Hello,

We inspect harbour walls, dam faces and wind-turbine foundations, and we hire out and sell the same gear to other crews. We need a tethered underwater inspection vehicle (an ROV) with yellow buoyancy, about 40 a year. It should be mid-priced: built to be repaired, not the cheapest.

It works in sea water down to 300 m, sealed to IP68, and we pressure-test at one and a half times that. Pilots follow walls in a current, so we want 400 N of pull at standstill both ahead and sideways, and it must also turn, dive and rise. It needs a main camera and a low-light camera that look from straight up to straight down, a full sweep within 8 seconds, and two lamps that the crew can aim by hand. It must carry 12 kg of our own sensors, which bolt on with M6 screws, and still hang level and close to weightless.

It has to fit a stowage cradle 1,150 mm long, 700 mm wide and 650 mm high, and weigh under 100 kg in air without our sensors. We lift it with one hook: 1,000 N in normal use, up to 15 degrees off plumb, and a snatch of three times the loaded weight when the boat rolls.

Our surface unit gives 300 V DC, 4.8 kW continuous, behind a 20 A breaker. The tether is 13 mm thick, has an earth core, and ends in a moulded termination with a keyed M20 x 1.5 stud. The vehicle must hold a 2,900 N pull on it. After unplugging, nothing inside may stay above 60 V for more than 10 seconds.

Crews check everything on deck before a dive, at up to 45 °C, and must be able to change a thruster on board with hand tools.

Regards

---

**What the brief comes to**

- Pressure at 300 m: 1,025 × 9.81 × 300 = 3.0 MPa. The test is at 4.5 MPa.
- Lift: with an estimated 91 kg and 12 kg of sensors, 103 × 9.81 = 1,010 N. Three times that is 3.0 kN.
- Weight in water must be near zero, so every dense piece has to be paid for in foam.

**Moving sideways as hard as ahead**

1. *Four level thrusters at 45° to the keel, one upright.* Two thrusters along the keel and two across would give 2 × 225 = 450 N each way. The same four at 45° give 4 × 225 × 0.707 = 636 N in both directions. Two of them then run backwards. If those gave only half their thrust, 477 N would remain.

2. *One thruster design, five times.* The six-bladed propeller is 147 mm across in a 150 mm throat. At 1,650 rpm it is estimated to pull 225 N for 3.1 N m, which is 3.1 × 173 rad/s = 536 W at the shaft. The frameless motor is rated at 3.1 N m and 900 W, so it has no continuous torque to spare; the drive allows 8 N m for short peaks. A 6001 and a 6002 bearing each take thrust one way. A pinned stainless collar turns the propeller by two dogs.

3. *Oil-filled thrusters.* In a dry motor, 3.0 MPa on a 12 mm shaft pushes with 339 N, more than the propeller does, and the seal holds back the full depth. Filled with oil, the shell carries almost no pressure. A spring, piston and rolling diaphragm keep the oil 0.26 to 0.55 bar above the sea, so a worn seal weeps outward.

**Floating level**

4. *Foam in a closed skin, on top.* The core weighs 14.6 kg at 288 kg/m³, which is 50.7 litres and lifts 50.7 × (1.025 − 0.288) = 37 kg. Bare foam would chip against walls, so a yellow 5 mm HDPE skin encloses it. The upright thruster works in a tunnel through the float.

5. *Lead at the bottom, traded for sensors.* The lead totals 13.6 kg, or 12.4 kg in water. The crew takes off as much of it as the 12 kg of sensors weigh in water.

6. *A frame of 15 mm polypropylene.* It is lighter than water and can't corrode; a metal frame would need more foam. Four aluminium cross rails, each with 32 M6 clearance holes, tie the side frames together; the two middle ones carry the sensors.

**One hook, one tether**

7. *A single bail of 9.5 mm duplex 2205 stainless rod.* Its crown stands over the centre of mass. Its legs pass through two aluminium beams under the deck, and a stay on each beam supports the leg well above its thread. A welded bar ties the legs together.

8. *The tether pulls on a bracket, not on its plug.* The bracket is 7.94 mm stainless, 100 mm wide. The pull acts 36 mm below the middle of its foot's thickness: 2,900 × 36 / (100 × 7.94² / 6) = 99 MPa.

**Looking up and down**

9. *Both cameras on one carrier, turned by a worm.* The head weighs about 2.7 kg. Even if all of it hung at the lower camera, 86 mm below the axis, it would need 2.3 N m in air. The 28 mm gear motor gives 0.8 N m, too little to drive it directly. A 20:1 worm at 40 % efficiency needs only 0.45 N m from the motor for 3.6 N m at the head. The lead angle is 4.8°, so the worm holds the aim without power. At the current limit the wheel gets 7 N m, which puts 7 / 0.0125 = 560 N along the worm; a 10 × 22 × 6 ball bearing takes it both ways. A pin in a groove stops the head at about ±94°.

10. *Lamps in stainless brackets.* Nylon washers hold the aim by friction, and disc springs under the post bolts keep up the squeeze.

**Keeping water and 300 V apart**

11. *Two milled aluminium housings.* The pod holds the controls; the junction box shares out the 300 V. The pod's roof is 12 mm over a 100 mm span: 0.5 × 4.5 × (100/12)² = 156 MPa at test pressure, against about 275 for 6061-T6. The box's 12 mm lid spans 78 mm: 0.75 × 4.5 × (78/12)² = 143 MPa.

12. *Plugs that fit only their own kind.* Four connector kinds differ in thread, barrel or contacts, so 300 V can't reach a low-voltage port. The pod, the box, both lids and each thruster's nose and can are earthed. A diode keeps stored charge off the tether's pins, and a 4.7 kΩ resistor drains it.

**Making 40 a year**

- Side frames, deck and floors: routed from sheet. All edge screws pull on barrel nuts, since threads in polypropylene are weak.
- Rails and lift beams: sawn bar. The rails' rows of holes are routed, the other holes drilled in jigs.
- Thruster noses, 200 a year: investment cast, because dome, oil chamber and fork are one piece.
- Cans, tail cones, shafts, ducts, camera and lamp housings: turned.
- Propellers, 200 a year: injection moulded. One right-handed mould serves all five.
- Float skin: rotomoulded with draft, then foamed in five lifts so that it can cool.
- Brackets: laser-cut and bent. Pod, box and lids: milled from solid.
- Bought: motors, bearings, seals, connectors, worm wheel, cameras, converter, sensors, lead and zinc anodes.

**Cables**

- The level thrusters' cables are tied along the lower side rails. P-clips keep the slack of the starboard pair out of the front propeller.
- The two camera cables hang in a wrapped loop that gives slack for the tilt.

**Putting it together**

1. Build each thruster, evacuate it, fill it with oil, then fit struts, propeller and duct.
2. Fit and close the pod and junction box, and leak-test both.
3. Build the bow and stern floors with three of the rails, trim weights and thrusters; the fourth rail carries the depth sensor.
4. Build the deck with beams, upright thruster, bail, tether bracket, tilt drive, cameras, pod and compass.
5. Lay the starboard side frame flat, set each group in place (floors and deck on pins), screw it fast, and close with the port frame.
6. Add ballast slabs and lamps, then plug in and tie the cables.
7. Lower the float over the bail, fix it with four caps, and trim in water.

For service, each level thruster comes off its pedestal by two M5 bolts and one plug. The upright propeller needs the bail off first.

**Checked against the brief**

- Cradle: met. 1,009 × 613 × 575 mm, over the termination, the tilted camera, the lamp bolts and the bail.
- Mass under 100 kg: not shown until it is weighed. The budget is 85 kg, but with all lead, oil and cables it may reach about 91 kg.
- 300 m, IP68 and test pressure: the pod's roof and the box's lid hold by calculation; the other housings, the seals and the float are to be tested. The rear camera is rated for 450 m, since one for 300 m would fall a third short of the test pressure. The depth sensor reads up to 40 bar and is ordered with a proof pressure of 1.5 × 40 = 60 bar, above the test's 45.
- 400 N ahead and sideways: 636 N by calculation, to be tested. The level thrusters also turn the vehicle, and the upright one makes it dive and rise.
- Tilt: met, ±90° at 30°/s, so 6 s for a sweep. Whether the cables keep out of both cameras' view straight down is to be tested.
- Hand-aimed lamps: met, about 30° each way, as far as their cables allow, but only 24° to one side, where lamp and bracket meet.
- 12 kg of sensors: carried: at three times their weight, a rail bears 353 × 570 / 4 / 1,045 = 48 MPa of its 275. They hang level on the third rail, 126 mm aft, if they are no denser than aluminium. They then weigh at most 12 × (1 − 1.025/2.7) = 7.4 kg in water, so both stern slabs can stay on, 4.6 kg in water and 358 mm aft. Together they act (7.4 × 126 + 4.6 × 358) / 12 = 215 mm aft, close to the lead's own centre, which lies about 200 mm aft and 30 mm to port; for the latter, the sensors sit about 50 mm to port. Much denser ones put the bow down a little. That stays open: the buyer must give their density, and such sensors need a mount farther aft.
- Near weightless: to be tested. The estimate is uncertain by about 1 kg either way, and lead corrects it.
- Normal lift, 1,000 N plumb: met in the bail, about 76 MPa at its crown, against 450.
- Plumb snatch, and 1,000 N at 15° off plumb: met in the rod by calculation. They give an estimated 230 and 225 MPa, at which annealed 316, with a proof stress of 205 MPa, could take a set. Duplex 2205 has 450 MPa, about twice that load. A snatch 15° off plumb would give about 680 MPa; if the buyer expects one, the rod must be thicker. Whether it takes the bends without cracks is to be tested, and each bail is proof-loaded, which must be at 3.0 kN instead of 2.9. The plastic deck in this load path is to be tested too.
- Tether pull: met in the bracket for a pull straight aft, 99 MPa against 205; its seat in the plastic deck is to be tested. A pull straight up at the termination's end gives 2,900 × 92 / 1,051 = 254 MPa, so the bracket must become 10 mm thick. The 13 mm tether passes the bracket's 14 mm slot, which then takes the stud's key.
- Supply: not shown. The drives take 5 × 900 = 4,500 W, and lamps, tilt motor, telemetry and cameras less than 100 W, which leaves 200 W for losses. At 15.8 A that allows the tether 0.8 Ω, or 13 mm² a core over 300 m: its resistance must be asked of the buyer, and the drives' limits lowered to suit. They hold the peak to 18.4 A, under the breaker's 20, but must also hold a lasting draw to 4.8 kW.
- Below 60 V in 10 s: met by calculation. With every fuse whole, the 4.7 kΩ resistor alone takes 4,700 Ω × 536 µF × ln(345/60) = 4.4 s. It can't drain what lies behind a blown fuse, so each drive board has 47 kΩ of its own, and another 47 kΩ is soldered across the converter's input pins. Even with all 66 µF beyond the fuses on one, 47,000 Ω × 66 µF × ln(345/60) = 5.4 s.
- Deck checks at 45 °C: to be tested for the lamps. They are cooled by the water. In air, at about 10 W/m²K over 0.025 m², full power would heat them by 14 / (10 × 0.025) = 56 °C, to about 100 °C. So the control board dims each lamp as it warms, down to 1 W at 50 °C, by a thermistor on the back of its LED board. 1 W heats it by only 4 °C, to 49 °C, at which a bare hand can still aim it. The junction box needs a guard against touch: in air its resistor's 300² / 4,700 = 19 W, over about 0.07 m², heat it by 27 °C, to 72 °C. Pod and thrusters have still to be worked out.
- Thruster change with hand tools: to be tested. The front port duct has only 9 mm of air under the pod, less than the 15 mm that its fork must lift, so that thruster has to slide off its pedestal toward its propeller. The upright one takes longer.
- Price: not costed.

Weak spots still open: the level thrusters' ducts stand up to 4 mm outside the side frames, and the lower camera, tilted half up, reaches about 11 mm ahead of the bumpers. The bumpers must grow by about 7 mm at the sides and 12 mm at the bow. With propellers of one hand, the upright one's torque turns the vehicle slightly, and the level ones must correct it.

design.py (build123d, millimetres) builds the pieces and their assembly, and ends with product, the parts list, where each made piece names the folder of its shop programs. Its other words: bodies: what moves as one, the first standing still; joins: how the copies of a body hold; joints: a tree, each at 0 in the pose drawn; couples: gears, screws, belts and cables; cables: drawn only; order: each copy with the way it comes from, and how far; show: about six seconds of the product at work; yearly: how many are made in a year; spec: the ratings, loads, sizes and flows of such a product; drives: what moves each axis; tools: tool points with their payload; balances: it walks, flies, swims or balances. Part 1 of 5:

FILE: design.py
"""Tethered observation ROV: four vectored thrusters, one vertical thruster, two tilting cameras, two lamps."""
import functools
import math

from build123d import *


UP, DOWN, PORT, STARBOARD, AFT, FORE = (0, 0, 1), (0, 0, -1), (1, 0, 0), (-1, 0, 0), (0, 1, 0), (0, -1, 0)
SIDES = (-1, 1)
ON, UNDER = (Align.CENTER, Align.CENTER, Align.MIN), (Align.CENTER, Align.CENTER, Align.MAX)


def spot(x, y, z, way=UP):
    """A place on a face; its z points out of the work."""
    return Plane((x, y, z), x_dir=(0, 1, 0) if abs(way[0]) == 1 else Vector(0, 1, 0).cross(Vector(way)) if abs(way[1]) != 1 else (1, 0, 0), z_dir=way).location


def circle_of(radius, angles, z, way=UP):
    return [spot(radius * math.cos(math.radians(a)), radius * math.sin(math.radians(a)), z, way) for a in angles]


def raised(spots, by):
    return [s * Pos(0, 0, by) for s in spots]


def within(places, spots):
    return [p * s for p in places for s in spots]


def mirrored(half):
    return half + [(-c[0], *c[1:]) for c in half[::-1]]


# ---- Standards
UNF, LINK_UNF, TETHER_UNF = 11.11, 12.7, 15.88  # 7/16-20, 1/2-20 and 5/8-18 UNF, the threads of wet-mate bulkhead connectors
UNC = 9.525  # 3/8-16 UNC
GLAND, END_WALL = 10, 12  # M10 x 1, the thread of cable penetrators and test plugs, and the wall that takes it
PITCH = {3: 0.5, 4: 0.7, 5: 0.8, 6: 1, UNC: 1.588, GLAND: 1, UNF: 1.27, LINK_UNF: 1.27, TETHER_UNF: 1.411, 20: 1.5}
CLEAR = {3: 3.4, 4: 4.5, 5: 5.5, 6: 6.6, UNC: 10.5}  # ISO 273 medium
SINK = 2.24  # ISO 10642 head, in diameters
CORD, GROOVE_W, GROOVE_H = 2, 2.65, 1.6  # O-rings are squeezed by a fifth
SLIP = 0.05  # a spigot is so much smaller than its bore
PRESS, RUBBER_PRESS = 0.01, 0.1  # interference of a bearing ring or pin, and of a seal's rubber seat
BOND, END_PLAY = 0.02, 0.2  # room for retaining compound, and behind a thruster's front bearing or the tilt motor's cup
LEAD, BREAK = 0.5, 0.3  # lead-in chamfers, and those on edges that a hand meets
DRILL_POINT = math.tan(math.radians(90 - 118 / 2))

# ---- Frame
WIDTH, LENGTH, DECK_TOP, SHEET = 600, 900, 345, 15
INSIDE, DECK_UNDER = WIDTH / 2 - SHEET, DECK_TOP - SHEET
SIDE_WINDOW = [(-397, 46, 20), (397, 46, 20), (385, 318, 20), (45, 318, 10), (45, 210, 8), (-90, 210, 8), (-90, 318, 10), (-385, 318, 20)]
RAIL_W, RAIL_H, RAIL_Z, RAIL_PITCH, RAIL_HOLES = 12.7, 22.225, 22, 15.75, 32  # 1/2 x 7/8 inch bar
RAIL_X = [(k - (RAIL_HOLES - 1) / 2) * RAIL_PITCH for k in range(RAIL_HOLES)]
GRID_Y = [k * 2 * RAIL_PITCH for k in range(-14, 15)]
RAIL_Y = [GRID_Y[k] for k in (0, 12, 18, 28)]
POST_Y, POST_HOLES_Z = 425, (65, 161, 201, 241)
FLOOR_UNDER, FLOOR_TOP = RAIL_Z - SHEET / 2, RAIL_Z + SHEET / 2
FLOOR_END, WING_END = RAIL_Y[3] - RAIL_W / 2, RAIL_Y[2] + RAIL_W / 2
FRONT_FLOOR = mirrored([(INSIDE, -FLOOR_END), (INSIDE, -262), (135, -262, 20), (40, -385, 20)])
REAR_FLOOR = mirrored([(45, 385, 20), (160, 270, 20), (160, WING_END), (INSIDE, WING_END), (INSIDE, FLOOR_END)])
FLOOR_SLOT, FLOOR_SLOTS = (30, 7, 2.5), [(s * x, -422) for s in SIDES for x in (68, 128)]
BOW, LOBE_X, NOTCH_Y = -456, 131, -385
DECK_NOTCH_X, DECK_NOTCH_END, DECK_WELL = 55, -185, 176
DECK_HATCH, DECK_HATCHES = (170, 110), [(s * 135, 345) for s in SIDES]
RAIL_SCREWS = [spot(s * INSIDE, y, RAIL_Z, (s, 0, 0)) for s in SIDES for y in RAIL_Y]
DECK_SCREWS = [spot(s * INSIDE, y, DECK_TOP - SHEET / 2, (s, 0, 0)) for s in SIDES for y in (-425, -270, -120, 120, 270, 425)]
FRONT_SIDE_SCREWS = [spot(s * INSIDE, GRID_Y[5], RAIL_Z, (s, 0, 0)) for s in SIDES]
REAR_SIDE_SCREWS = [spot(s * INSIDE, GRID_Y[23], RAIL_Z, (s, 0, 0)) for s in SIDES]
FRONT_FLOOR_SCREWS = [spot(RAIL_X[k], -FLOOR_END, RAIL_Z, FORE) for k in (2, 8, 12, 19, 23, 29)]
REAR_FLOOR_SCREWS = [spot(RAIL_X[k], FLOOR_END, RAIL_Z, AFT) for k in (2, 7, 12, 19, 24, 29)] + [spot(RAIL_X[k], WING_END, RAIL_Z, FORE) for k in (3, 28)]
SIDE_FIXINGS = RAIL_SCREWS + DECK_SCREWS + FRONT_SIDE_SCREWS + REAR_SIDE_SCREWS
FRAME_SCREWS = raised(SIDE_FIXINGS, SHEET)
FLOOR_SCREWS = raised(FRONT_FLOOR_SCREWS + REAR_FLOOR_SCREWS, RAIL_W)
# Each screw in a sheet's edge draws on a barrel nut, and two pins a side locate deck and floors
BARREL_D, BARREL_L, BARREL_IN, EDGE_HOLE_L = 10, 12, 17, 25
FRONT_EDGE, REAR_EDGE = FRONT_FLOOR_SCREWS + FRONT_SIDE_SCREWS, REAR_FLOOR_SCREWS + REAR_SIDE_SCREWS
FRAME_PIN_D, FRAME_PIN_L, FRAME_PIN_IN = 6, 30, 18
FRONT_PINS, REAR_PINS = [[spot(s * INSIDE, GRID_Y[k], RAIL_Z, (s, 0, 0)) for s in SIDES for k in holes] for holes in ((1, 4), (20, 26))]
DECK_PINS = [spot(s * INSIDE, y, DECK_TOP - SHEET / 2, (s, 0, 0)) for s in SIDES for y in (-345, 345)]
THRUSTER_CABLE, TIE_W, TIE_T = 9, 4.8, 1.3
RUN_X, RUN_Z = INSIDE - THRUSTER_CABLE / 2, SIDE_WINDOW[0][1] - THRUSTER_CABLE / 2  # the thrusters' cables are tied along the lower rails
TIE_Y, TIE_HOLE_Z = [k * RAIL_PITCH for k in (-21, -15, -9, 9, 15, 21)], 35
BUNDLE = [(25, -180, 196), (-45, -196, 212), (-135, -210, 231)]  # where the port cables are tied together on their way across

# ---- Lifting bail, on two beams under the deck
LIFT_Y, BAIL_SPAN, BAIL_ROD, BAIL_BEND, BAIL_THREAD = 60, 214, UNC, 20, 57
BAIL_FOOT, BAIL_KNEE, BAIL_APEX, APEX_Y = 288, 509, 574, 6  # the crown of its bend stands over the centre of mass
BAIL_PATH = [(-BAIL_SPAN / 2, BAIL_FOOT), (-BAIL_SPAN / 2, BAIL_KNEE), (APEX_Y - LIFT_Y, BAIL_APEX), (BAIL_SPAN / 2, BAIL_KNEE), (BAIL_SPAN / 2, BAIL_FOOT)]
BAR_Z, BAR_D, BAR_GAP, BAR_COPE = 494, 7.938, 0.02, 1.5  # the cross bar is coped and welded to the legs: a snatch of 2.9 kN gives 220 MPa at the crown, and 125 at the welds
BAR_L = BAIL_SPAN - BAIL_ROD + 2 * BAR_COPE
BAR = Pos(0, LIFT_Y, BAR_Z)
BEAM_L, BEAM_W, BEAM_H = 300, 22.225, 25.4
BEAM_Y = [LIFT_Y + s * BAIL_SPAN / 2 for s in SIDES]
BEAM_SCREW_X, HANGER_SCREW_X, STAY_SCREW_X = 130, 35, 25
BEAM_SCREWS = [spot(s * BEAM_SCREW_X, y, DECK_TOP) for y in BEAM_Y for s in SIDES]
BAIL_SEATS = [spot(0, y, DECK_UNDER) for y in BEAM_Y] + [spot(0, y, DECK_UNDER - BEAM_H, DOWN) for y in BEAM_Y]
# A stay on each beam holds a leg upright: 1000 N at 15 degrees out of plumb give 225 MPa in the rod, and 125 in its thread
STAY_T, STAY_H, STAY_FOOT, STAY_HEAD, STAY_KNEE, STAY_BORE, ARCH_W, ARCH_H = 15.875, 140, 66, 22, 30, 9.7, 34, 50
STAY_SCREWS = [spot(s * STAY_SCREW_X, 0, 0, DOWN) for s in SIDES]

# ---- Float; heights are from the deck
FLOAT_H, SHELF_H, FLOAT_X, STERN, SKIN, DRAFT, FLOAT_EDGE, FLOAT_FOOT = 150, 70, 292, 448, 5, 1, 11, 9
NOTCH_X, NOTCH_END = 60, -110
FLOAT_PLAN = mirrored([(NOTCH_X, NOTCH_END, 50), (NOTCH_X, NOTCH_Y, 30), (LOBE_X, BOW, 16), (FLOAT_X, BOW, 15), (FLOAT_X, STERN, 30)])
BROW = [(-256, FLOAT_H, 20), (-290, 110, 60), (-318, SHELF_H, 25)]  # the slope behind each shelf
HUMP = [(-245, FLOAT_H, 80), (-350, 113, 30), (-367, SHELF_H, 14)]  # the same beside the notch, over the tilt drive
HUMP_X, BROW_X, STERN_TOP = 105, 151, 378
TUNNEL_W, TUNNEL_L = 182, 246
DIMPLE_D, DIMPLE_FLOOR, DIMPLE_DEEP = 92, 36, 7
FLOAT_POSTS = [spot(s * 172, y, 0) for y in (-122, 257) for s in SIDES]
POST_D, POST_HOLE, POST_THREAD, CAP_D, CAP_H = 15.875, 17, 17, 28, 8
CAP_Z = FLOAT_H - DIMPLE_DEEP
POST_L = CAP_Z - 2  # the cap bears on the float, however the moulding shrinks
GRIP_Y, GRIP_L, GRIP_DEEP, GRIP_H = (-365, 205), 110, 20, 30
TILT_POCKETS = [(-106, 24, 43), (-117, 14, 14), (76, 23, 23)]  # moulded from the notch out to x, with their room round and behind the tilt axis
POCKET_CORNER, POCKET_RIM, TUBE_DRAFT, PARTING_Z, SKIN_SCATTER = 3, 6.5, 0.5, FLOAT_FOOT + 1, 1
INSERT_D, INSERT_L, INSERT_THREAD = 8, 10, 8  # blind, so that they keep the skin tight
POUR_D, POUR_PLUG_L, POUR_FLANGE, POUR_FLANGE_T, POUR_SUNK = 16, 8, 36, 3, 4
POUR_HOLES = [spot(x, y, POUR_SUNK, DOWN) for x, y in ((0, 260), (-210, -400), (210, -400))]  # the foam goes in at the first, the air leaves by the others
BUMPER_W, FRONT_BUMPER_T, SIDE_BUMPER_T, BUMPER_Z = 18, 6, 8, 44
FRONT_BUMPER_X, FRONT_BUMPER_L = 213, 152
FRONT_BUMPER_SCREWS = [spot(s * 55, 0, FRONT_BUMPER_T) for s in SIDES]
SIDE_BUMPER = [(-448, 35, 3), (-268, 35, 12), (-231, 120, 6), (365, 120, 3), (365, 138, 3), (-243, 138, 6), (-280, 53, 6), (-448, 53, 3)]
SIDE_BUMPER_HOLES = [(-425, BUMPER_Z), (-295, BUMPER_Z), (-215, 129), (-30, 129), (155, 129), (340, 129)]
FLOAT = Pos(0, 0, DECK_TOP)
FRONT_BUMPERS = [Pos(s * FRONT_BUMPER_X, BOW, 0) * Rot(90 - DRAFT, 0, 0) * Pos(0, BUMPER_Z, 0) for s in SIDES]
SIDE_BUMPERS = {s: Pos(s * FLOAT_X, 0, 0) * Rot(0, 0, s * 90) * Rot(90 - DRAFT, 0, 0) for s in SIDES}
SIDE_BUMPER_SCREWS = {s: [spot(s * y, z, SIDE_BUMPER_T) for y, z in SIDE_BUMPER_HOLES] for s in SIDES}
BOW_SCREWS = within(FRONT_BUMPERS, FRONT_BUMPER_SCREWS)
FLANK_SCREWS = [SIDE_BUMPERS[s] * p for s in SIDES for p in SIDE_BUMPER_SCREWS[s]]
INSERTS = raised(BOW_SCREWS, -FRONT_BUMPER_T) + raised(FLANK_SCREWS, -SIDE_BUMPER_T)

# ---- Thruster; z runs from the tip of the nose to the duct, the keel is toward -y
VECTOR, AXIS_H = 45, 96
FRONT_NOSE, REAR_NOSE = (78, -376), (75, 412)
DOME_D, DOME_L, BAND_D, BAND_Z, SEAM_Z, NOSE_WALL = 82, 36, 90, 40, 54, 5
NOSE_BORE, BULKHEAD_Z = 78, 42
LUG_R, LUG_D, LUG_L, LUG_ANGLES = 51, 11, 8, (90, 235, 305)
EAR_X, BOSS_Y = LUG_R * math.cos(math.radians(LUG_ANGLES[2])), LUG_R * math.sin(math.radians(LUG_ANGLES[2]))
BOSS_D, BOSS_Z, BOSS_END, KEEL_Y, KEEL_W = 46, 2, 47, -65, 20
# The compensator. Its piston sweeps 15 ml, a tenth of the oil: 6 ml are left for 55 K of warming, 9 ml for cold, depth and weep.
# Its spring presses with 20 to 43 N, which keeps the oil 0.26 to 0.55 bar above the sea.
OIL_BORE, OIL_FLOOR, OIL_SEAT_D, OIL_LEDGE, OIL_CAP_H, OIL_CAP_WALL = 34, 28.5, 41, 8, 16, 3
DIAPHRAGM_T, RIM_T, BEAD_W, BEAD_H, FOLD_Z = 0.5, 1, 2, 2, 0.5
PISTON_D, PISTON_BORE, PISTON_L, PISTON_CROWN, PISTON_TOP = 29, 23, 20, 2, 17
SPRING_D, SPRING_WIRE, SPRING_FREE, SPRING_Z = 22, 1.6, 54, BOSS_Z - OIL_CAP_H + OIL_CAP_WALL
FORK_END, FORK_Y, FORK_BOLT_Y, FORK_BOLT_Z, WEB = 27, -80, -73, (9, 21), 8
NOSE_PORT = spot(0, KEEL_Y, 37, FORE)
FILLER = spot(0, 0, 1, DOWN)
CAN_D, CAN_END = 88, 127
STATOR_D, STATOR_BORE, STACK_Z, STACK_L, WINDING = 70, 51, 66, 45, 5
ROTOR_D, ROTOR_BORE, SLEEVE_BORE, SLEEVE_Z, SLEEVE_END = 48, 25, 49, 56, 122
FRONT_BEARING, FRONT_BEARING_Z = (12, 28, 8), 47  # 6001
REAR_BEARING, REAR_BEARING_Z = (15, 32, 9), 134  # 6002
TAIL_BORE, TAIL_Z, CONE_Z, TAIL_END, CONE = 71, 117, 131, 172, 30
TAIL_SCREWS = circle_of(39.5, (90, 210, 330), CONE_Z)
SEAL_D, SEAL_Z, SEAT_L, SEAL_HEAD_D, SEAL_HEAD_L = 26, 155, 7, 22, 13  # the drive collar backs the seal's spring
SHAFT_D, SHAFT_PLAY, SHAFT_END, SHAFT_THREAD = 12, 0.04, 222.5, 12
# A collar on the shaft takes the propeller's thrust, and drives it by two dogs, which press on its hub with 12 MPa at peak torque
COLLAR_D, COLLAR_Z, COLLAR_END, DOG_W, DOG_L, DOG_PLAY = 22, SEAL_Z + SEAT_L + SEAL_HEAD_L, 184, 8, 10, 0.15
DRIVE_PIN_D, DRIVE_PIN_L, DRIVE_PIN_Z = 4, 20, 180
STRUT_D, STRUT_L, STRUT_FOOT_R, STRUT_ANGLES = 7.938, 48, 38, (30, 150, 270)
STRUT_SEAT_D, STRUT_SEAT_L, STRUT_STUD, STRUT_RELIEF, STRUT_THREAD, STRUT_FLATS = 8, 2, 10, 2.2, 12, 7
STRUT_SUNK = STRUT_SEAT_L + (STRUT_SEAT_D - 5) / 2 * DRILL_POINT
DUCT_Z, DUCT_END, DUCT_D, THROAT_D, DUCT_WALL = 158, 232, 178, 150, 6
DUCT_HOLE, DUCT_HOLES = 3, [Rot(0, 0, a + 60) * spot(DUCT_D / 2, 0, DUCT_END - 10, PORT) for a in STRUT_ANGLES]  # to tie a guard on
PROP_D, PROP_PITCH, PROP_Z, BLADES, BLADE_EDGE, BLADE_PHASE = 147, 165, 200, 6, 1, 15  # at 1650 rpm it pulls 225 N and takes 3.1 N m
BLADE = [(17.5, 0, 15, 6.5), (30, -4, 26, 4.8), (43, -4, 35, 3.8), (56, 0, 40, 3), (69, 8, 41, 2.3), (82, 19, 38, 1.8)]  # radius, skew, width, thickness along the shaft
HUB_D, HUB_BORE, HUB_Z, HUB_END, HUB_WALL = 40, 12.2, 175, 228, 3
HUB_SEAT = SHAFT_END - 0.1  # the washer seats on the shaft, and leaves the hub room to swell
DRIVE_BOARD_D, BOARD_T, STANDOFF_L = 68, 1.6, 6
DRIVE_POSTS = circle_of(27, (90, 210, 330), BULKHEAD_Z, DOWN)
LEAD_HOLES, OIL_WAY = circle_of(30, (30, 150), BULKHEAD_Z, DOWN), spot(0, -19, BULKHEAD_Z, DOWN)
CAN_EARTH = spot(0, -31.5, BULKHEAD_Z, DOWN)  # under a notch of the board
NOSE_EARTH, EARTH_BOSS, EARTH_LAND = spot(0, 28, 24), 13, 10  # a boss in the dome, and its bare face
POWER_MODULE, POWER_ROWS, POWER_PINS_L = (36, 21, 3.1), 29, 32  # DIP 36 x 21
BOARD_NOTCH, BOARD_NOTCHES = 12, circle_of(33, (30, 150, 270), BOARD_T)  # the leads come round the board here
SUPPLY_PLUG, PHASE_PLUG, BUS_PLUG, HALL_PLUG, MATED_H = (-13.5, -7.5), (-2.1, -9), (29.8, 0), (-28, 1), 17.5  # the tall plugs stand under the crown of the dome
FOOT_W, FOOT_T, FOOT_Z, FOOT_END = 34, 6, -12, 58
FOOT_BOLTS = [spot(s * 11.5, FOOT_T - AXIS_H, z, AFT) for s in SIDES for z in (-5, 52)]
FORK_BOLTS = [spot(KEEL_W / 2, FORK_BOLT_Y, z, PORT) for z in FORK_BOLT_Z]
LUG_SCREWS = circle_of(LUG_R, LUG_ANGLES, SEAM_Z + LUG_L)
OIL_CAP_EAR = 7
OIL_CAP_SCREWS = [spot(s * EAR_X, BOSS_Y, BOSS_Z - OIL_CAP_EAR, DOWN) for s in SIDES]
SLOPE = math.tan(math.radians(CONE))
BLEED_R, BLEED_ANGLE = 27.5, 90  # the air leaves from behind the shaft seal
*STRUTS, BLEED = [Rot(0, 0, a) * Pos(r, 0, CONE_Z + (CAN_D / 2 - r) / SLOPE) * Rot(0, 90 - CONE, 0) for r, a in [(STRUT_FOOT_R, a) for a in STRUT_ANGLES] + [(BLEED_R, BLEED_ANGLE)]]
DUCT_SCREWS = raised(STRUTS, STRUT_L + DUCT_WALL - 0.3)
HANGER_T, HANGER_W, VERTICAL_NOSE_Z = 6.35, 92, 222
HANGER_Y = BEAM_Y[1] - BEAM_W / 2 - HANGER_T
HANGER_SCREWS = [spot(s * HANGER_SCREW_X, HANGER_Y, DECK_UNDER - BEAM_H / 2, FORE) for s in SIDES]
THRUSTER_NAMES = ["front starboard", "front port", "rear starboard", "rear port", "vertical"]
THRUSTERS = ([Pos(s * FRONT_NOSE[0], FRONT_NOSE[1], FLOOR_TOP + AXIS_H) * Rot(0, 0, 180 - s * VECTOR) * Rot(90, 0, 0) for s in SIDES]
             + [Pos(s * REAR_NOSE[0], REAR_NOSE[1], FLOOR_TOP + AXIS_H) * Rot(0, 0, s * VECTOR) * Rot(90, 0, 0) for s in SIDES]
             + [Pos(0, HANGER_Y - AXIS_H, VERTICAL_NOSE_Z) * Rot(0, 0, 180)])
ELBOW_H, ELBOW_REACH, THRUSTER_PLUG_L, PLUG_NUT_L, REAR_SWIVEL = 11, 16, 64, 5.5, 15  # the rear plugs are swung in, to keep their cables inside the frame
ELBOWS = [t * NOSE_PORT * Rot(0, 0, turn) for t, turn in zip(THRUSTERS, (0, 180, 180 - REAR_SWIVEL, REAR_SWIVEL, 0))]
THRUSTER_PLUGS = [e * spot(ELBOW_REACH, 0, ELBOW_H, PORT) for e in ELBOWS]

# ---- Tilt drive
TILT_Y, TILT_Z, TILT_X, TILT_RANGE = -315, 427, 57, 90
TILT = Plane((-TILT_X, TILT_Y, TILT_Z), x_dir=FORE, z_dir=STARBOARD).location
# A throated bronze wheel on a hardened worm: at rated torque its flanks bear 300 MPa and its roots 80, at the peak 420 and 155
MODULE, WHEEL_TEETH, WHEEL_D, WHEEL_W, WORM_PITCH_D, WORM_L, BACKLASH = 1.25, 20, 28.5, 9, 15, 18, 0.08
WORM_X, WORM_Z, WORM_LEAD = -(MODULE * WHEEL_TEETH + WORM_PITCH_D) / 2, 20, math.pi * MODULE
LEAD_ANGLE = math.degrees(math.atan(MODULE / WORM_PITCH_D))
WORM = spot(WORM_X, 0, WORM_Z, AFT)
GEARCASE_W, GEARCASE_R, GEARCASE_BACK, GEARCASE_FOOT = 40, 22, -40, DECK_UNDER - TILT_Z
WHEEL_ROOM, WHEEL_FROM, WHEEL_TO, WHEEL_HUB, PIN_D = 30, 13, 33, 20, 3
TILT_BEARING, WORM_BEARING, THRUST_BEARING = (10, 19, 5), (5, 11, 5), (10, 22, 6)  # 6800, 685, 6900
WORM_JOURNALS = (THRUST_BEARING[0] + PRESS, WORM_BEARING[0] - 0.01)
TILT_GLAND, TILT_GLAND_L = TILT_BEARING[0] + 2 * GROOVE_H, 3.2  # an O-ring holds 30 bar on this slow shaft
WORM_TOP, WORM_SEAT, WORM_ROOM, MOTOR_FACE, CUP_D, SHIM_T = 12, -15, 19, -36, 32, 0.5
CUP_TOP = WORM_SEAT - THRUST_BEARING[2]
GEAR_MOTOR_D, GEAR_MOTOR_L, MOTOR_SHAFT, MOTOR_SHAFT_L, MOTOR_BOSS = 28, 92, 5, 14, 14
MOTOR_SCREWS = circle_of(11.5, (90, 270), CUP_TOP)
WORM_SET_Z, WHEEL_PIN_Z, FLAT, WORM_SOCKET = -28, 29, 0.5, MOTOR_FACE + MOTOR_SHAFT_L + 2
CUP_KEY = spot(11, WORM_SET_Z, WORM_Z, PORT)  # the tip of this screw takes the motor's torque from its cup
COVER_SCREWS = circle_of(18.5, (0, 120, 240), GEARCASE_W + 4)
COVER_END, ENCODER_D, ENCODER_Z, ENCODER_L, LEAD_ROOM, MAGNET_D, MAGNET_L = 58, 16, 39, 8, 10, 4, 6
ENCODER_PORT = spot(0, -10.8, 50.5, FORE)
CASE_FOOT, CASE_FRONT, CASE_GRIP = -153, 47, 22
CASE_SPIGOT, CASE_SPIGOT_L, CASE_GROOVE = 36, 7, GEARCASE_FOOT + 2.4  # it centres the motor case, and carries its O-ring
CASE_PLAN = [(GEARCASE_BACK, -4, 2), (CASE_FRONT, -4, 1), (CASE_FRONT, 31, 1), (12, 31, 7), (3, GEARCASE_W, 2), (GEARCASE_BACK, GEARCASE_W, 2)]
CASE_SCREWS = [spot(WORM_X + a * 16, GEARCASE_FOOT - CASE_GRIP, WORM_Z + b * 16, FORE) for a in SIDES for b in SIDES]
CASE_MOUNTS = [spot(x, GEARCASE_FOOT, z, AFT) for x, z in ((37, 11), (37, 24))]
CASE_PORT = spot(GEARCASE_BACK, -137, WORM_Z, STARBOARD)
CASE_BLANKS = [spot(CASE_FRONT, -146, z, PORT) for z in (1, 24)]  # two spare bonding points
TILT_HUB_D, TILT_HUB_T, TILT_HUB_SCREW_R, HUB_SUNK = 38, 7, 12.5, 1
STOP_D, STOP_L, STOP_R, STOP_ANGLE, STOP_RANGE, STOP_DEEP = 5, 12, 14.5, 45, TILT_RANGE + 3, 4.5  # a pin of the hub runs in a groove of the gearcase
STOP_PIN = circle_of(STOP_R, (STOP_ANGLE,), 0)[0]
PIVOT_T, PIVOT_W = 15, 40
PIVOT = Plane((TILT_X + 0.2, TILT_Y, TILT_Z), x_dir=AFT, z_dir=PORT).location
PIVOT_SCREWS = [spot(s * 11, DECK_TOP - TILT_Z, PIVOT_T / 2, FORE) for s in SIDES]

# ---- Cameras; z runs forward from the tilt axis, y up
HEAD = Pos(0, TILT_Y, TILT_Z) * Rot(90, 0, 0)
CAMERA_D, CAMERA_BELL, CAMERA_FRONT, CAMERA_BACK, CAMERA_BORE, BELL_Z = 84, 90, 100, -74, 70, 70
RED_RING_D, RED_RING_BORE, WINDOW_Z, WINDOW_D, WINDOW_T = 82, 42, 74, 50, 10
BACK_T, BACK_SPIGOT = 6, 9
BACK_SCREWS = circle_of(38.5, (90, 210, 330), CAMERA_BACK - BACK_T, DOWN)
CAMERA_PORT = spot(0, 18, CAMERA_BACK - BACK_T, DOWN)
BLOCK_W, BLOCK_Z, BLOCK_END, CHASSIS_T, CHASSIS_W, CHASSIS_BEND = 42, -30, 46, 1.9, 34, 2
CHASSIS_Z = CAMERA_BACK + BACK_SPIGOT
CHASSIS_SCREWS = [spot(s * 10, -4, CHASSIS_Z + CHASSIS_T) for s in SIDES]
BLOCK_SCREWS = [spot(0, -BLOCK_W / 2 - CHASSIS_T, z, FORE) for z in (-10, 30)]
CHASSIS_PATH = [(3, CHASSIS_Z + CHASSIS_T / 2), (-(BLOCK_W + CHASSIS_T) / 2, CHASSIS_Z + CHASSIS_T / 2), (-(BLOCK_W + CHASSIS_T) / 2, 40)]
SMALL_DROP, SMALL_D, SMALL_BELL, SMALL_FRONT, SMALL_BACK = 86, 46, 52, 113, -35
SMALL_THREAD, SMALL_WINDOW_D, SMALL_WINDOW_Z, SMALL_WINDOW_T, MODULE_D, MODULE_Z, MODULE_L = 40, 36, 94, 8, 28, 30, 63
SMALL = HEAD * Pos(0, -SMALL_DROP, 0)
CARRIER_X, CARRIER_FOOT, CARRIER_TOP, CARRIER_FRONT, CARRIER_BACK, CHEEK_W, BELL_RELIEF = 49, -75, -33, 51, -35, 38, 6
STRAP_W, STRAP_T, STRAP_X, STRAP_Z, STRAP_GROOVE = 10, 1.5, 46, (-26, 39), 10.5  # two worm-drive straps run round both cameras, in grooves of the carrier
CLAMP_ANGLES, CLAMP_L, CLAMP_W, CLAMP_TOP, CLAMP_SCREW, CLAMP_HEAD, CLAMP_HEAD_L = (12, 25), 30, 13, 58, 7, 7, 5
STRAP_SCREW = spot(CLAMP_L / 2, CLAMP_TOP - CLAMP_W / 2, 0, PORT)
STRAPS = [HEAD * Pos(0, 0, z) for z in STRAP_Z]
CLAMPS = [strap * Rot(0, 0, angle) for strap, angle in zip(STRAPS, CLAMP_ANGLES)]
TILT_HUBS = [Rot(0, s * 90, 0) * Rot(0, 0, 90 + s * 90) * Pos(0, 0, CARRIER_X) for s in SIDES]
TILT_HUB_SCREWS = circle_of(TILT_HUB_SCREW_R, (90, 270), TILT_HUB_T)
HORIZON_D, HORIZON_L, HORIZON_SUNK, HORIZON_Z = 4, 28, 3.6, 8  # one pin through the carrier keeps both cameras upright
HORIZON_SEAT = spot(0, -CAMERA_D / 2, HORIZON_Z, FORE)

# ---- Lamps; z runs forward from the pivots
LAMP_Z, LAMP_DIP, LAMP_TOE = {-1: POST_HOLES_Z[2], 1: POST_HOLES_Z[1]}, 8, 12
LAMP_D, LAMP_COLLAR, LAMP_FLATS, LAMP_BACK, LAMP_THREAD = 66, 73, 71, -30, 68
COOLING_Z, COOLING_W, COOLING_DEEP = (-21, -15), 3, 2
LED_Z, PAD_T, LED_BOARD_D, LED_PITCH, LAMP_WINDOW_Z, LAMP_WINDOW_D, LAMP_WINDOW_T = 27, 0.7, 55, 11, 32, 60, 10  # toughened glass: 29 MPa at 300 m, a fifth of its strength
PAD_FREE = 1
LEDS = [(LED_PITCH * (i + j / 2), LED_PITCH * j * math.sqrt(3) / 2) for j in range(-2, 3) for i in range(-2, 3) if abs(i + j) <= 2 and (i or j)]
BEZEL_D, BEZEL_BORE, BEZEL_Z, BEZEL_END = 78, 57, 14, 48
STRIP_T, STRIP_W, STRIP_BEND, ARM_REACH, ARM_SWEEP, NYLON_T = 3.04, 22, 4.5, 66, 28, 1.6
ARM_Y = LAMP_FLATS / 2 + NYLON_T
BRACKET_PATH = [(x, s * (ARM_Y + STRIP_T / 2)) for s in SIDES for x in (STRIP_T / 2, 2 * ARM_REACH)[::s]]
LAMP_BOLTS = [spot(s * WIDTH / 2, -POST_Y, LAMP_Z[s], (s, 0, 0)) for s in SIDES]
DISC_D, DISC_BORE, DISC_T, DISC_H = 12.5, 6.2, 0.7, 0.8  # DIN 2093 A, 1 high when free: a pair presses with 600 N and follows the plastics for 0.4
LAMP_SEATS = [Pos(s * (INSIDE - NYLON_T), -POST_Y, LAMP_Z[s]) * Rot(90 + LAMP_DIP, 0, 0) for s in SIDES]
LAMP_BRACKETS = [p * Rot(0, 0, 90 + s * 90) for s, p in zip(SIDES, LAMP_SEATS)]
LAMPS = [p * Pos(-s * ARM_REACH, 0, -ARM_SWEEP) * Rot(0, -s * LAMP_TOE, 0) for s, p in zip(SIDES, LAMP_SEATS)]
LAMP_PIVOTS = [spot(0, s * LAMP_FLATS / 2, 0, (0, s, 0)) for s in SIDES]

# ---- Electronics pod; z runs up from its sealing face
POD_W, POD_L, POD_H, POD_WALL, POD_ROOF = 136, 352, 66, 18, 12
POD_ROOM = (POD_W - 2 * POD_WALL, POD_L - 2 * POD_WALL)
POD = Pos(156, -246, DECK_UNDER - POD_H)
FLANGE_T, TUB_W, TUB_L, TUB_H, TUB_WALL, TUB_EDGE = 6, 90, 332, 34, 10, 10
POD_LID_SCREWS = [spot(s * 62, 40 * k, -FLANGE_T, DOWN) for s in SIDES for k in range(-4, 5)]
POD_MOUNTS = [spot(s * 59, y, POD_H) for s in SIDES for y in (-120, 150)]
POD_PORTS = [spot(-POD_W / 2, y, 28, STARBOARD) for y in (54, 85, 115, 145)] + [spot(27 * k, POD_L / 2, 24, AFT) for k in (-1.5, -0.5, 0.5, 1.5)]
POD_TEST_PORT = spot(POD_W / 2, 100, 28, PORT)
FASCIA_T = 8
FASCIA_SCREWS = [spot(s * 61, -POD_L / 2 - FASCIA_T, z, FORE) for s in SIDES for z in (6, 58)]
FASCIA_PANELS = [(-12, 52, 84, 24), (-11, 20, 88, 28)]  # x, z, wide, high
CONTROL_BOARD, CONTROL_Y, BOARD_MARGIN = (88, 130), 50, 5
CONTROL_HOLES = [(a * (CONTROL_BOARD[0] / 2 - BOARD_MARGIN), b * (CONTROL_BOARD[1] / 2 - BOARD_MARGIN)) for a in SIDES for b in SIDES]
CONTROL_PLUGS = [(-34, y) for y in (41, 9, 23, -10)] + [(x, 58) for x in (-24, -8, 8, 24)] + [(-17, -56), (5, -56), (31, 38)]  # for the eight ports, converter, modem and leak probe
CONTROL = spot(0, CONTROL_Y, POD_H - POD_ROOF, DOWN)
MODEM, MODEM_SIZE = spot(0, -85, POD_H - POD_ROOF, DOWN), (70, 100, 20)
CONVERTER, CONVERTER_SIZE = spot(0, -20, TUB_WALL - FLANGE_T - TUB_H), (61, 117, 13)  # a full brick
PROBE, PROBE_SIZE = CONVERTER * Pos(20, 72), (7, 10, 2.5)  # on the floor of the tub, where a leak gathers first
MODEM_HOLES = [(a * 30, b * 45) for a in SIDES for b in SIDES]
CONVERTER_HOLES = [(a * 25.4, b * 53.3) for a in SIDES for b in SIDES]

# ---- Junction box; z runs inboard from the side frame, x aft, y up
BOX_L, BOX_H, BOX_D, BOX_WALL, BOX_FLOOR, BOX_LID_T = 184, 110, 80, 16, 12, 12
BOX_ROOM = (BOX_L - 2 * BOX_WALL, BOX_H - 2 * BOX_WALL)
BOX = spot(-INSIDE, -83 + BOX_L / 2, 268, PORT)
BOX_LID_SCREWS = [spot(55 * k, s * (BOX_H / 2 - 6), BOX_D + BOX_LID_T) for k in (-1.5, -0.5, 0.5, 1.5) for s in SIDES]
BOX_MOUNTS = [spot(x, s * 46, 0, DOWN) for x in (-84, 22) for s in SIDES]
BOX_PORTS = [spot(-BOX_L / 2, y, z, STARBOARD) for y in (29, 0, -29) for z in (21, 55)] + [spot(BOX_L / 2, y, 48, PORT) for y in (22, -22)]
BOX_TEST_PORT = spot(27, -BOX_H / 2, 40, FORE)
FUSE_BOARD = (116, 72)
FUSE_HOLES = [(a * (FUSE_BOARD[0] / 2 - BOARD_MARGIN), b * (FUSE_BOARD[1] / 2 - BOARD_MARGIN)) for a in SIDES for b in SIDES]
FUSE_ROW, FUSE_PLUG_X, FUSE_STUDS = 10.5, -19, [(50.5, 4), (-32.5, 0)]
BUS_PLUGS = [(-52.5, 7 * (3 - k)) for k in range(7)]  # link, five thrusters, rear camera
FUSES = spot(16, 0, BOX_FLOOR)  # on the floor, with a bay for the leads in front: fuses and plugs face the lid, which comes off free
# The inlet's diode and the bleeder lie under the board, on the sea-cooled floor; their screws are reached through it
DIODE, BLEEDER, DRIVER_HOLE, DIODE_HOLE = Pos(26, 20), Pos(38, -29) * Rot(0, 0, 180), 6.4, 1.5
TOP3, TO220 = ((20.7, 15.2, 4.5), 4.6, 19, 10.9), ((16.2, 10.4, 3.2), 3.3, 16, 5.08)  # body; from its screw to its end, and to its leads; their pitch
EARTH_BAR, EARTH_BAR_SIZE = spot(-54, 0, BOX_FLOOR), (10, 76, 8)
EARTH_BAR_SCREWS = [spot(0, s * 34, EARTH_BAR_SIZE[2]) for s in SIDES]
EARTH_WAYS = [spot(-EARTH_BAR_SIZE[0] / 2, 14 - 6.5 * k, 3.5, STARBOARD) for k in range(7)]  # link, five thrusters, lid
ROOM_CORNER, SEAL_LAND = 10, 4

# ---- Compass, depth sensor, rear camera
BOWL_D, BOWL_FOOT, BOWL_H, BOWL_BORE, BOWL_FLOOR, BOWL_LID_T = 77, 50, 39, 62, 12.5, 6
COMPASS_SIZE, COMPASS_SEAT = (28, 28, 9), Pos(0, -4, BOWL_FLOOR - 1.5)  # a pocket lines the compass up with the keel
COMPASS = Pos(-209, -402, DECK_UNDER - BOWL_H - BOWL_LID_T)
BOWL_SCREWS = circle_of(34.7, (30, 150, 270), BOWL_H + BOWL_LID_T)
BOWL_PORT = spot(0, 35, 23, AFT)
GUARD_W, GUARD_FOOT = 106, 21
GUARD_PATH = [(s * x, z) for s in SIDES for x, z in [(GUARD_W / 2 + GUARD_FOOT, BOWL_H + BOWL_LID_T - STRIP_T / 2), (GUARD_W / 2, BOWL_H + BOWL_LID_T - STRIP_T / 2), (GUARD_W / 2, -STRIP_T / 2)][::-s]]
GUARD_SCREWS = [spot(s * 15, 0, -STRIP_T, DOWN) for s in SIDES]
GUARD_MOUNTS = [spot(s * (GUARD_W / 2 + 15), 0, BOWL_H + BOWL_LID_T - STRIP_T, DOWN) for s in SIDES]
SENSOR_D, SENSOR_STEEL, SENSOR_L, SENSOR_SEAMS, SEAM = 36, 130, 170, (147, 153), 0.8
JAW_L, JAW_H, JAW_W, SLIT = 62, 23, 18, 3.6
SENSOR = Pos(0, RAIL_Y[1] - RAIL_W / 2 - JAW_H, RAIL_Z - 13)
SENSOR_CLAMP = SENSOR * Pos(0, 0, 13)
JAW_BOLTS = [spot(s * RAIL_X[17], -JAW_H, 0, FORE) for s in SIDES]
SENSOR_BOLTS = within([SENSOR_CLAMP], JAW_BOLTS)
REAR_CAMERA, REAR_CAMERA_SIZE = spot(-INSIDE, POST_Y, (POST_HOLES_Z[1] + POST_HOLES_Z[2]) / 2, PORT), (50, 74, 42)
REAR_CAMERA_SCREWS = [spot(0, s * (POST_HOLES_Z[2] - POST_HOLES_Z[1]) / 2, 0, DOWN) for s in SIDES]

# ---- Tether anchor
ANCHOR_W, ANCHOR_FOOT, ANCHOR_DROP, TETHER_DROP, TETHER_THREAD, TERMINATION_L = 100, 118, 62, 40, 20, 88
TETHER_D, TETHER_STUD, TETHER_WASHER_T = 13, 38, 3
ANCHOR_SLOT = TETHER_D + 1
ANCHOR_T, ANCHOR_BEND = 7.94, 12  # 100 MPa in a snatch of 2.9 kN, three times the loaded weight
ANCHOR = Pos(0, LENGTH / 2 - 2, DECK_UNDER)
ANCHOR_PATH = [(-ANCHOR_FOOT, -ANCHOR_T / 2), (-ANCHOR_T / 2, -ANCHOR_T / 2), (-ANCHOR_T / 2, -ANCHOR_DROP)]
ANCHOR_BOLTS = [spot(s * 32, y, SHEET) for y in (-46, -76, -106) for s in SIDES]
TERMINATION = ANCHOR * spot(0, 0, -TETHER_DROP, AFT)

# ---- Lead and zinc
STACK_X, BOW_STACK_Y, MID_STACK_Y = 224, -392, 165
STERN_LEAD_X, STERN_STACK_Y, BALLAST_Y = 206, 388, 358  # the stern lead levels the vehicle and leaves it just afloat in the sea
WEIGHT_L, WEIGHT_W, THICK_WEIGHT, THIN_WEIGHT, STUD_X = 76, 48, 17, 10, 20
THIN_STACKS = [Pos(x, y, FLOOR_TOP) for x, y in ((-STACK_X, BOW_STACK_Y), (0, FLOOR_END - WEIGHT_W / 2 - 1), (STACK_X, MID_STACK_Y))]
THICK_STACKS = [Pos(x, y, FLOOR_TOP) for x, y in ((STACK_X, BOW_STACK_Y), (STERN_LEAD_X, STERN_STACK_Y), (-STERN_LEAD_X, STERN_STACK_Y))]
STUDS = [spot(s * STUD_X, 0, 0) for s in SIDES]
STACK_TOPS = raised(within(THIN_STACKS, STUDS), 2 * THIN_WEIGHT) + raised(within(THICK_STACKS, STUDS), 3 * THICK_WEIGHT)
BALLAST_SIZE, BALLAST = (155, 150, 10), [Pos(s * STERN_LEAD_X, BALLAST_Y, FLOOR_UNDER) for s in SIDES]
BALLAST_BOLTS = [spot(s * 55, 0, -BALLAST_SIZE[2], DOWN) for s in SIDES]
ANODE_D, ANODE_H, ANODE_STUD = 22, 20, 8  # the earth cores carry their protection to the thrusters
POD_ANODE, BOX_ANODE, CASE_ANODE, BEAM_ANODE = spot(POD_W / 2, 130, 28, PORT), spot(BOX_L / 2, -42, 18, PORT), spot(30, -130, 31), spot(70, 0, -BEAM_H / 2, DOWN)
BEAMS = [Pos(0, y, DECK_UNDER - BEAM_H / 2) for y in BEAM_Y]
ANODES = [POD * POD_ANODE, BOX * BOX_ANODE, TILT * CASE_ANODE] + within(BEAMS, [BEAM_ANODE])

# ---- Connectors
SOCKETS = within([BOX], BOX_PORTS) + within([POD], POD_PORTS) + [REAR_CAMERA * spot(0, 0, REAR_CAMERA_SIZE[2])]
# Four kinds that don't fit each other, so that 300 V can't be plugged into a low-voltage port: thread, barrel and contacts
CONNECTORS = {"Tether": (TETHER_UNF, 24, "5/8-18, 3 contacts of 25 A and 2 for data"), "Link": (LINK_UNF, 18, "1/2-20, 12 contacts of 5 A"),
              "Drive": (UNF, 16, "7/16-20, 8 contacts of 5 A"), "Signal": (UNF, 16, "7/16-20, 6 contacts of 5 A")}
BOX_KINDS, POD_KINDS = ["Link"] + ["Drive"] * 5 + ["Tether", "Signal"], ["Link"] + ["Signal"] * 7
KINDS = BOX_KINDS + POD_KINDS + ["Signal"]
SOCKET_SHANK, PLUG_END, GLAND_SHANK, GLAND_END, WHIP = 12, 58, 8, 20, 5.5
GLANDS = ([HEAD * CAMERA_PORT, SMALL * spot(0, 0, SMALL_BACK, DOWN)] + [p * spot(0, 0, LAMP_BACK, DOWN) for p in LAMPS]
          + [TILT * CASE_PORT, COMPASS * BOWL_PORT])
# Each housing and each cover over the 300 V is earthed on a land that is left bare
LUG_T, LUG_RIM, EARTH_THREAD = 0.8, 4.2, 6.5
POD_EARTH, POD_LID_EARTH = spot(-30, -25, POD_H - POD_ROOF, DOWN), CONVERTER * Pos(0, 90, 3)
TETHER_EARTH, BOX_LID_EARTH = spot(0, 24, EARTH_BAR_SIZE[2]), spot(-40, -20, BOX_D, DOWN)
EARTHS = [POD * POD_EARTH, BOX * EARTH_BAR * TETHER_EARTH, *within(THRUSTERS, [CAN_EARTH]), *within(THRUSTERS, [NOSE_EARTH]), POD * POD_LID_EARTH, BOX * BOX_LID_EARTH]
TEST_PLUGS = [POD * POD_TEST_PORT, BOX * BOX_TEST_PORT]
# P-clips keep slack out of the propellers: under the deck for both cameras' loop, on the rim of the box's lid for the starboard thrusters
CLIP_W, CLIP_T, CLIP_TAB, CLIP_RUN = 10, 1.2, 5, 14
DECK_CLIPS = [spot(x, y, DECK_UNDER, DOWN) * Rot(0, 0, turn) for x, y, turn in ((-110, -232, 0), (-137, -232, 180))]
LID_CLIPS = [spot(6 - BOX_L / 2, y, BOX_D + BOX_LID_T) * Rot(0, 0, -90) for y in (-18, 11)]
BOX_CLIPS = within([BOX], LID_CLIPS)


# ---- Features
def outline(corners, plane=Plane.XY):
    """A closed sketch through corners (u, v) or (u, v, radius)."""
    area = sum(a[0] * b[1] - a[1] * b[0] for a, b in zip(corners, corners[1:] + corners[:1]))
    with BuildSketch(plane) as sketch:
        Polygon(*[c[:2] for c in corners[::1 if area > 0 else -1]], align=None)
        for u, v, radius in (c for c in corners if len(c) > 2):
            fillet(sketch.vertices().sort_by_distance((u, v, 0))[0], radius)
    return sketch.sketch


def section(*corners):
    """Half the section of a round piece, as (radius, z)."""
    return outline(list(corners), Plane.XZ)


def inset(corners, by, drifts=None, aside=0):
    """An anticlockwise outline, moved inward. For a loft: its corners drift so far for each mm along the loft, and the new section lies aside by so much."""
    moved = []
    for a, b, c, drift in zip(corners[-1:] + corners[:-1], corners, corners[1:] + corners[:1], drifts or [(0, 0)] * len(corners)):
        u, v = Vector(b[0] - a[0], b[1] - a[1]).normalized(), Vector(c[0] - b[0], c[1] - b[1]).normalized()
        before, after = [by * math.hypot(1, slope) - aside * slope for slope in (Vector(drift).cross(u).Z, Vector(drift).cross(v).Z)]
        shift = (v * before - u * after) / u.cross(v).Z
        moved.append((b[0] + shift.X, b[1] + shift.Y, *[r - math.copysign((before + after) / 2, u.cross(v).Z) for r in b[2:]]))
    return moved


def bent(path, thickness, radius, plane):
    """The edge of a strip that is bent along a path of its middle."""
    with BuildSketch(plane) as sketch:
        with BuildLine():
            middle = FilletPolyline(*path, radius=radius + thickness / 2, mode=Mode.PRIVATE).wire()
            skins = [middle.offset_2d(thickness / 2, side=side, closed=False) for side in (Side.LEFT, Side.RIGHT)]
            add(skins)
            for end in (path[0], path[-1]):
                Line(*[tuple(skin.vertices().sort_by_distance((*end, 0))[0]) for skin in skins])
        make_face()
    return sketch.sketch


def ring_groove(bore, z):
    """The corners of an O-ring groove in a spigot for that bore, in rising z."""
    return [((bore - SLIP) / 2, z), (bore / 2 - GROOVE_H, z), (bore / 2 - GROOVE_H, z + GROOVE_W), ((bore - SLIP) / 2, z + GROOVE_W)]


def drilled(spots, d, depth, above=0):
    with Locations(*raised(spots, above)):
        Cylinder(d / 2, depth + above, align=UNDER, mode=Mode.SUBTRACT)


def tapped(spots, d, depth, above=0):
    """A blind thread, with the tap drill three pitches deeper."""
    drilled(spots, d, depth, above)
    drilled(spots, round(d - PITCH[d], 1), depth + 3 * PITCH[d])


def countersunk(spots, d, depth, sunk=0):
    drilled(spots, CLEAR[d], depth)
    with Locations(*raised(spots, 0.5)):
        Cone(d / 2, SINK * d / 2 + 0.5 + sunk, (SINK - 1) * d / 2 + 0.5 + sunk, align=UNDER, mode=Mode.SUBTRACT)


def barrel_tops(screws):
    """Where the barrel nuts of screws in a sheet's edge go in from above."""
    return [Pos(p.position) * Pos(0, 0, SHEET / 2) * Rot(0, 0, 0 if abs(s.position.X) == INSIDE else 90) for s, p in zip(screws, raised(screws, -BARREL_IN))]


def edge_fixings(screws, pins):
    drilled(screws, CLEAR[6], EDGE_HOLE_L)
    drilled(barrel_tops(screws), BARREL_D, (SHEET + BARREL_L) / 2)
    drilled(pins, FRAME_PIN_D, FRAME_PIN_IN)


def connector_ports(spots, kinds, wall):
    for port, kind in zip(spots, kinds):
        drilled([port], CONNECTORS[kind][0], wall + 5)


def on_plane(holes, z=0):
    return [spot(x, y, z) for x, y in holes]


def seal_track(length, width, wide, plane=Plane.XY):
    """The band of a lid's O-ring round a room of that length and width."""
    with BuildSketch(plane) as sketch:
        for out, mode in ((SEAL_LAND + wide / 2, Mode.ADD), (SEAL_LAND - wide / 2, Mode.SUBTRACT)):
            RectangleRounded(length + 2 * out, width + 2 * out, ROOM_CORNER + out, mode=mode)
    return sketch.sketch

# ---- Frame
def make_side_frame():
    """Lies flat: x runs aft, y up."""
    starboard = lambda spots: [(p.position.Y, p.position.Z) for p in spots if p.position.X < 0]
    pins = starboard(FRONT_PINS + REAR_PINS + DECK_PINS)
    holes = [(y, RAIL_Z) for y in GRID_Y if (y, RAIL_Z) not in pins] + [(s * POST_Y, z) for s in SIDES for z in POST_HOLES_Z] + [(y, TIE_HOLE_Z) for y in TIE_Y]
    with BuildPart() as frame:
        extrude(outline([(-LENGTH / 2, 0, 10), (LENGTH / 2, 0, 10), (LENGTH / 2, DECK_TOP, 4), (-LENGTH / 2, DECK_TOP, 4)]), SHEET)
        extrude(outline(SIDE_WINDOW), SHEET, mode=Mode.SUBTRACT)
        drilled(on_plane(holes + starboard(DECK_SCREWS + within([BOX], BOX_MOUNTS)), SHEET), CLEAR[6], SHEET)
        drilled(on_plane(pins, SHEET), FRAME_PIN_D + 0.2, SHEET)
    return frame.part


def make_deck():
    with BuildPart() as deck:
        plan = mirrored([(DECK_NOTCH_X, DECK_NOTCH_END, 25), (DECK_NOTCH_X, NOTCH_Y, 20), (LOBE_X, BOW - 3, 16), (INSIDE, BOW - 3, 6), (INSIDE, LENGTH / 2)])
        extrude(outline(plan, Plane.XY.offset(DECK_UNDER)), SHEET)
        with BuildSketch(Plane.XY.offset(DECK_UNDER)):
            with Locations((0, HANGER_Y - AXIS_H)):
                Circle(DECK_WELL / 2)
            with Locations((0, LIFT_Y)):
                RectangleRounded(STAY_FOOT + 8, BAIL_SPAN + STAY_T + 8, 7)  # the bail's stays stand through it
            with Locations(*DECK_HATCHES):
                RectangleRounded(*DECK_HATCH, 20)
            with Locations((-TILT_X - GEARCASE_W / 2 + 5, TILT_Y - (GEARCASE_R + GEARCASE_BACK) / 2)):
                RectangleRounded(GEARCASE_W + 15, GEARCASE_R - GEARCASE_BACK + 5, 7)  # the tilt drive stands through it
            with Locations(((TILT * ENCODER_PORT).position.X + 9, TILT_Y)):
                SlotOverall(32, 14)  # takes the angle sensor's lead from the side
        extrude(amount=SHEET, mode=Mode.SUBTRACT)
        countersunk(BEAM_SCREWS + raised(within([POD], POD_MOUNTS), SHEET) + within([ANCHOR], ANCHOR_BOLTS), 6, SHEET)
        countersunk(raised(within([TILT], CASE_MOUNTS), SHEET), 5, SHEET)
        countersunk([FLOAT * p * spot(0, 0, -SHEET, DOWN) for p in FLOAT_POSTS], 6, SHEET)
        drilled(raised(within([PIVOT], PIVOT_SCREWS), SHEET), CLEAR[5], SHEET)
        drilled(raised(within([COMPASS], GUARD_MOUNTS), -STRIP_T) + DECK_CLIPS, 4, SHEET)
        edge_fixings(DECK_SCREWS, DECK_PINS)
    return deck.part


def floor_holes(thrusters, stacks):
    drilled(raised(within(thrusters, FOOT_BOLTS), -FOOT_T), CLEAR[5], SHEET)
    drilled(within(stacks, STUDS), CLEAR[6], SHEET)


def make_front_floor():
    with BuildPart() as floor:
        extrude(outline(FRONT_FLOOR, Plane.XY.offset(FLOOR_UNDER)), SHEET)
        with BuildSketch(Plane.XY.offset(FLOOR_TOP)):
            with Locations(*FLOOR_SLOTS):
                SlotOverall(*FLOOR_SLOT[:2])
        extrude(amount=-FLOOR_SLOT[2], mode=Mode.SUBTRACT)
        floor_holes(THRUSTERS[:2], [THIN_STACKS[0], THICK_STACKS[0]])
        edge_fixings(FRONT_EDGE, FRONT_PINS)
    return floor.part


def make_rear_floor():
    with BuildPart() as floor:
        extrude(outline(REAR_FLOOR, Plane.XY.offset(FLOOR_UNDER)), SHEET)
        floor_holes(THRUSTERS[2:4], THIN_STACKS[1:] + THICK_STACKS[1:])
        drilled(raised(within(BALLAST, BALLAST_BOLTS), -BALLAST_SIZE[2]), 6, SHEET)
        edge_fixings(REAR_EDGE, REAR_PINS)
    return floor.part


def make_cross_rail():
    with BuildPart() as rail:
        Box(2 * INSIDE, RAIL_W, RAIL_H)
        with Locations(*[spot(x, s * RAIL_W / 2, 0, (0, s, 0)) for x in RAIL_X for s in SIDES]):
            CounterSinkHole(CLEAR[6] / 2, CLEAR[6] / 2 + BREAK, RAIL_W / 2, counter_sink_angle=90)
        tapped([spot(s * INSIDE, 0, 0, (s, 0, 0)) for s in SIDES], 6, 26)
    return rail.part


def make_lift_beam():
    with BuildPart() as beam:
        Box(BEAM_L, BEAM_W, BEAM_H)
        drilled([spot(0, 0, BEAM_H / 2)], CLEAR[BAIL_ROD], BEAM_H)
        drilled(raised(STAY_SCREWS, BEAM_H / 2), CLEAR[6], BEAM_H)
        tapped([spot(s * BEAM_SCREW_X, 0, BEAM_H / 2) for s in SIDES], 6, 17)
        drilled([spot(s * HANGER_SCREW_X, -BEAM_W / 2, 0, FORE) for s in SIDES], 6, BEAM_W)
        tapped([BEAM_ANODE], 6, ANODE_STUD + 1.5)
    return beam.part


def make_hanger():
    """Lies flat: y is the height above the floor."""
    with BuildPart() as hanger:
        foot = VERTICAL_NOSE_Z + FOOT_Z - 4
        extrude(outline(mirrored([(FOOT_W / 2 + 6, foot, 5), (HANGER_W / 2, DECK_UNDER - 45, 20), (HANGER_W / 2, DECK_UNDER - 1, 3)])), HANGER_T)
        drilled(on_plane([(p.position.X, VERTICAL_NOSE_Z + p.position.Z) for p in FOOT_BOLTS], HANGER_T), CLEAR[5], HANGER_T)
        drilled(on_plane([(p.position.X, p.position.Z) for p in HANGER_SCREWS], HANGER_T), CLEAR[6], HANGER_T)
    return hanger.part


def make_bail():
    with BuildPart() as bail:
        with BuildLine(Plane.YZ):
            FilletPolyline(*BAIL_PATH, radius=BAIL_BEND)
        with BuildSketch(Plane((0, *BAIL_PATH[0]))):
            Circle(BAIL_ROD / 2)
        sweep()
    return bail.part


def make_bail_stay():
    """It straddles the bail's nut, and its bore takes the leg's bending well above the thread."""
    with BuildPart() as stay:
        with BuildSketch(Plane.XZ):
            add(outline(mirrored([(STAY_FOOT / 2, 0), (STAY_FOOT / 2, STAY_KNEE, 40), (STAY_HEAD / 2, STAY_H, 4)])))
            SlotOverall(2 * ARCH_H, ARCH_W, rotation=90, mode=Mode.SUBTRACT)
        extrude(amount=STAY_T / 2, both=True)
        with Locations((0, 0, STAY_H)):
            CounterSinkHole(STAY_BORE / 2, STAY_BORE / 2 + LEAD, counter_sink_angle=90)
        tapped(STAY_SCREWS, 6, 17)
    return stay.part


def make_bail_bar():
    """Keeps the bail's legs apart. The bail comes off as one to free the vertical propeller."""
    with BuildPart() as bar:
        with BuildSketch(Plane.XZ):
            Circle(BAR_D / 2)
        extrude(amount=BAR_L / 2, both=True)
        with Locations(*[(0, s * BAIL_SPAN / 2) for s in SIDES]):
            Hole(BAIL_ROD / 2 + BAR_GAP)
    return bar.part


def make_tether_anchor():
    with BuildPart() as anchor:
        extrude(bent(ANCHOR_PATH, ANCHOR_T, ANCHOR_BEND, Plane.YZ), ANCHOR_W / 2, both=True)
        drilled(raised(ANCHOR_BOLTS, -SHEET), CLEAR[6], ANCHOR_T)
        drilled([spot(0, 0, -TETHER_DROP, AFT)], TETHER_THREAD + 0.5, ANCHOR_T)
        with Locations((0, 0, -TETHER_DROP)):
            Box(ANCHOR_SLOT, 3 * ANCHOR_T, ANCHOR_DROP, align=UNDER, mode=Mode.SUBTRACT)  # passes the tether's tail, on which nut and washer stay, and then takes the termination's key
    return anchor.part


# ---- Float
def tilt_pocket(x, room, behind, wall):
    """A hollow in the side of the notch, open below, that follows the round top of the tilt drive or the pivot."""
    front, back, top, foot = TILT_Y - room - wall, TILT_Y + behind + wall, TILT_Z - DECK_TOP + room + wall, -20
    lean = (top - foot) * math.tan(math.radians(DRAFT))
    corners = [(front - lean, foot), (back + lean, foot), (back, top, 2 * POCKET_CORNER + wall), (front, top, room + wall)]
    with BuildPart() as pocket:
        extrude(outline(corners, Plane.YZ), x + math.copysign(wall, x))
        fillet(pocket.faces().sort_by(Axis.X)[-1 if x > 0 else 0].edges(), POCKET_CORNER + wall)
    return pocket.part
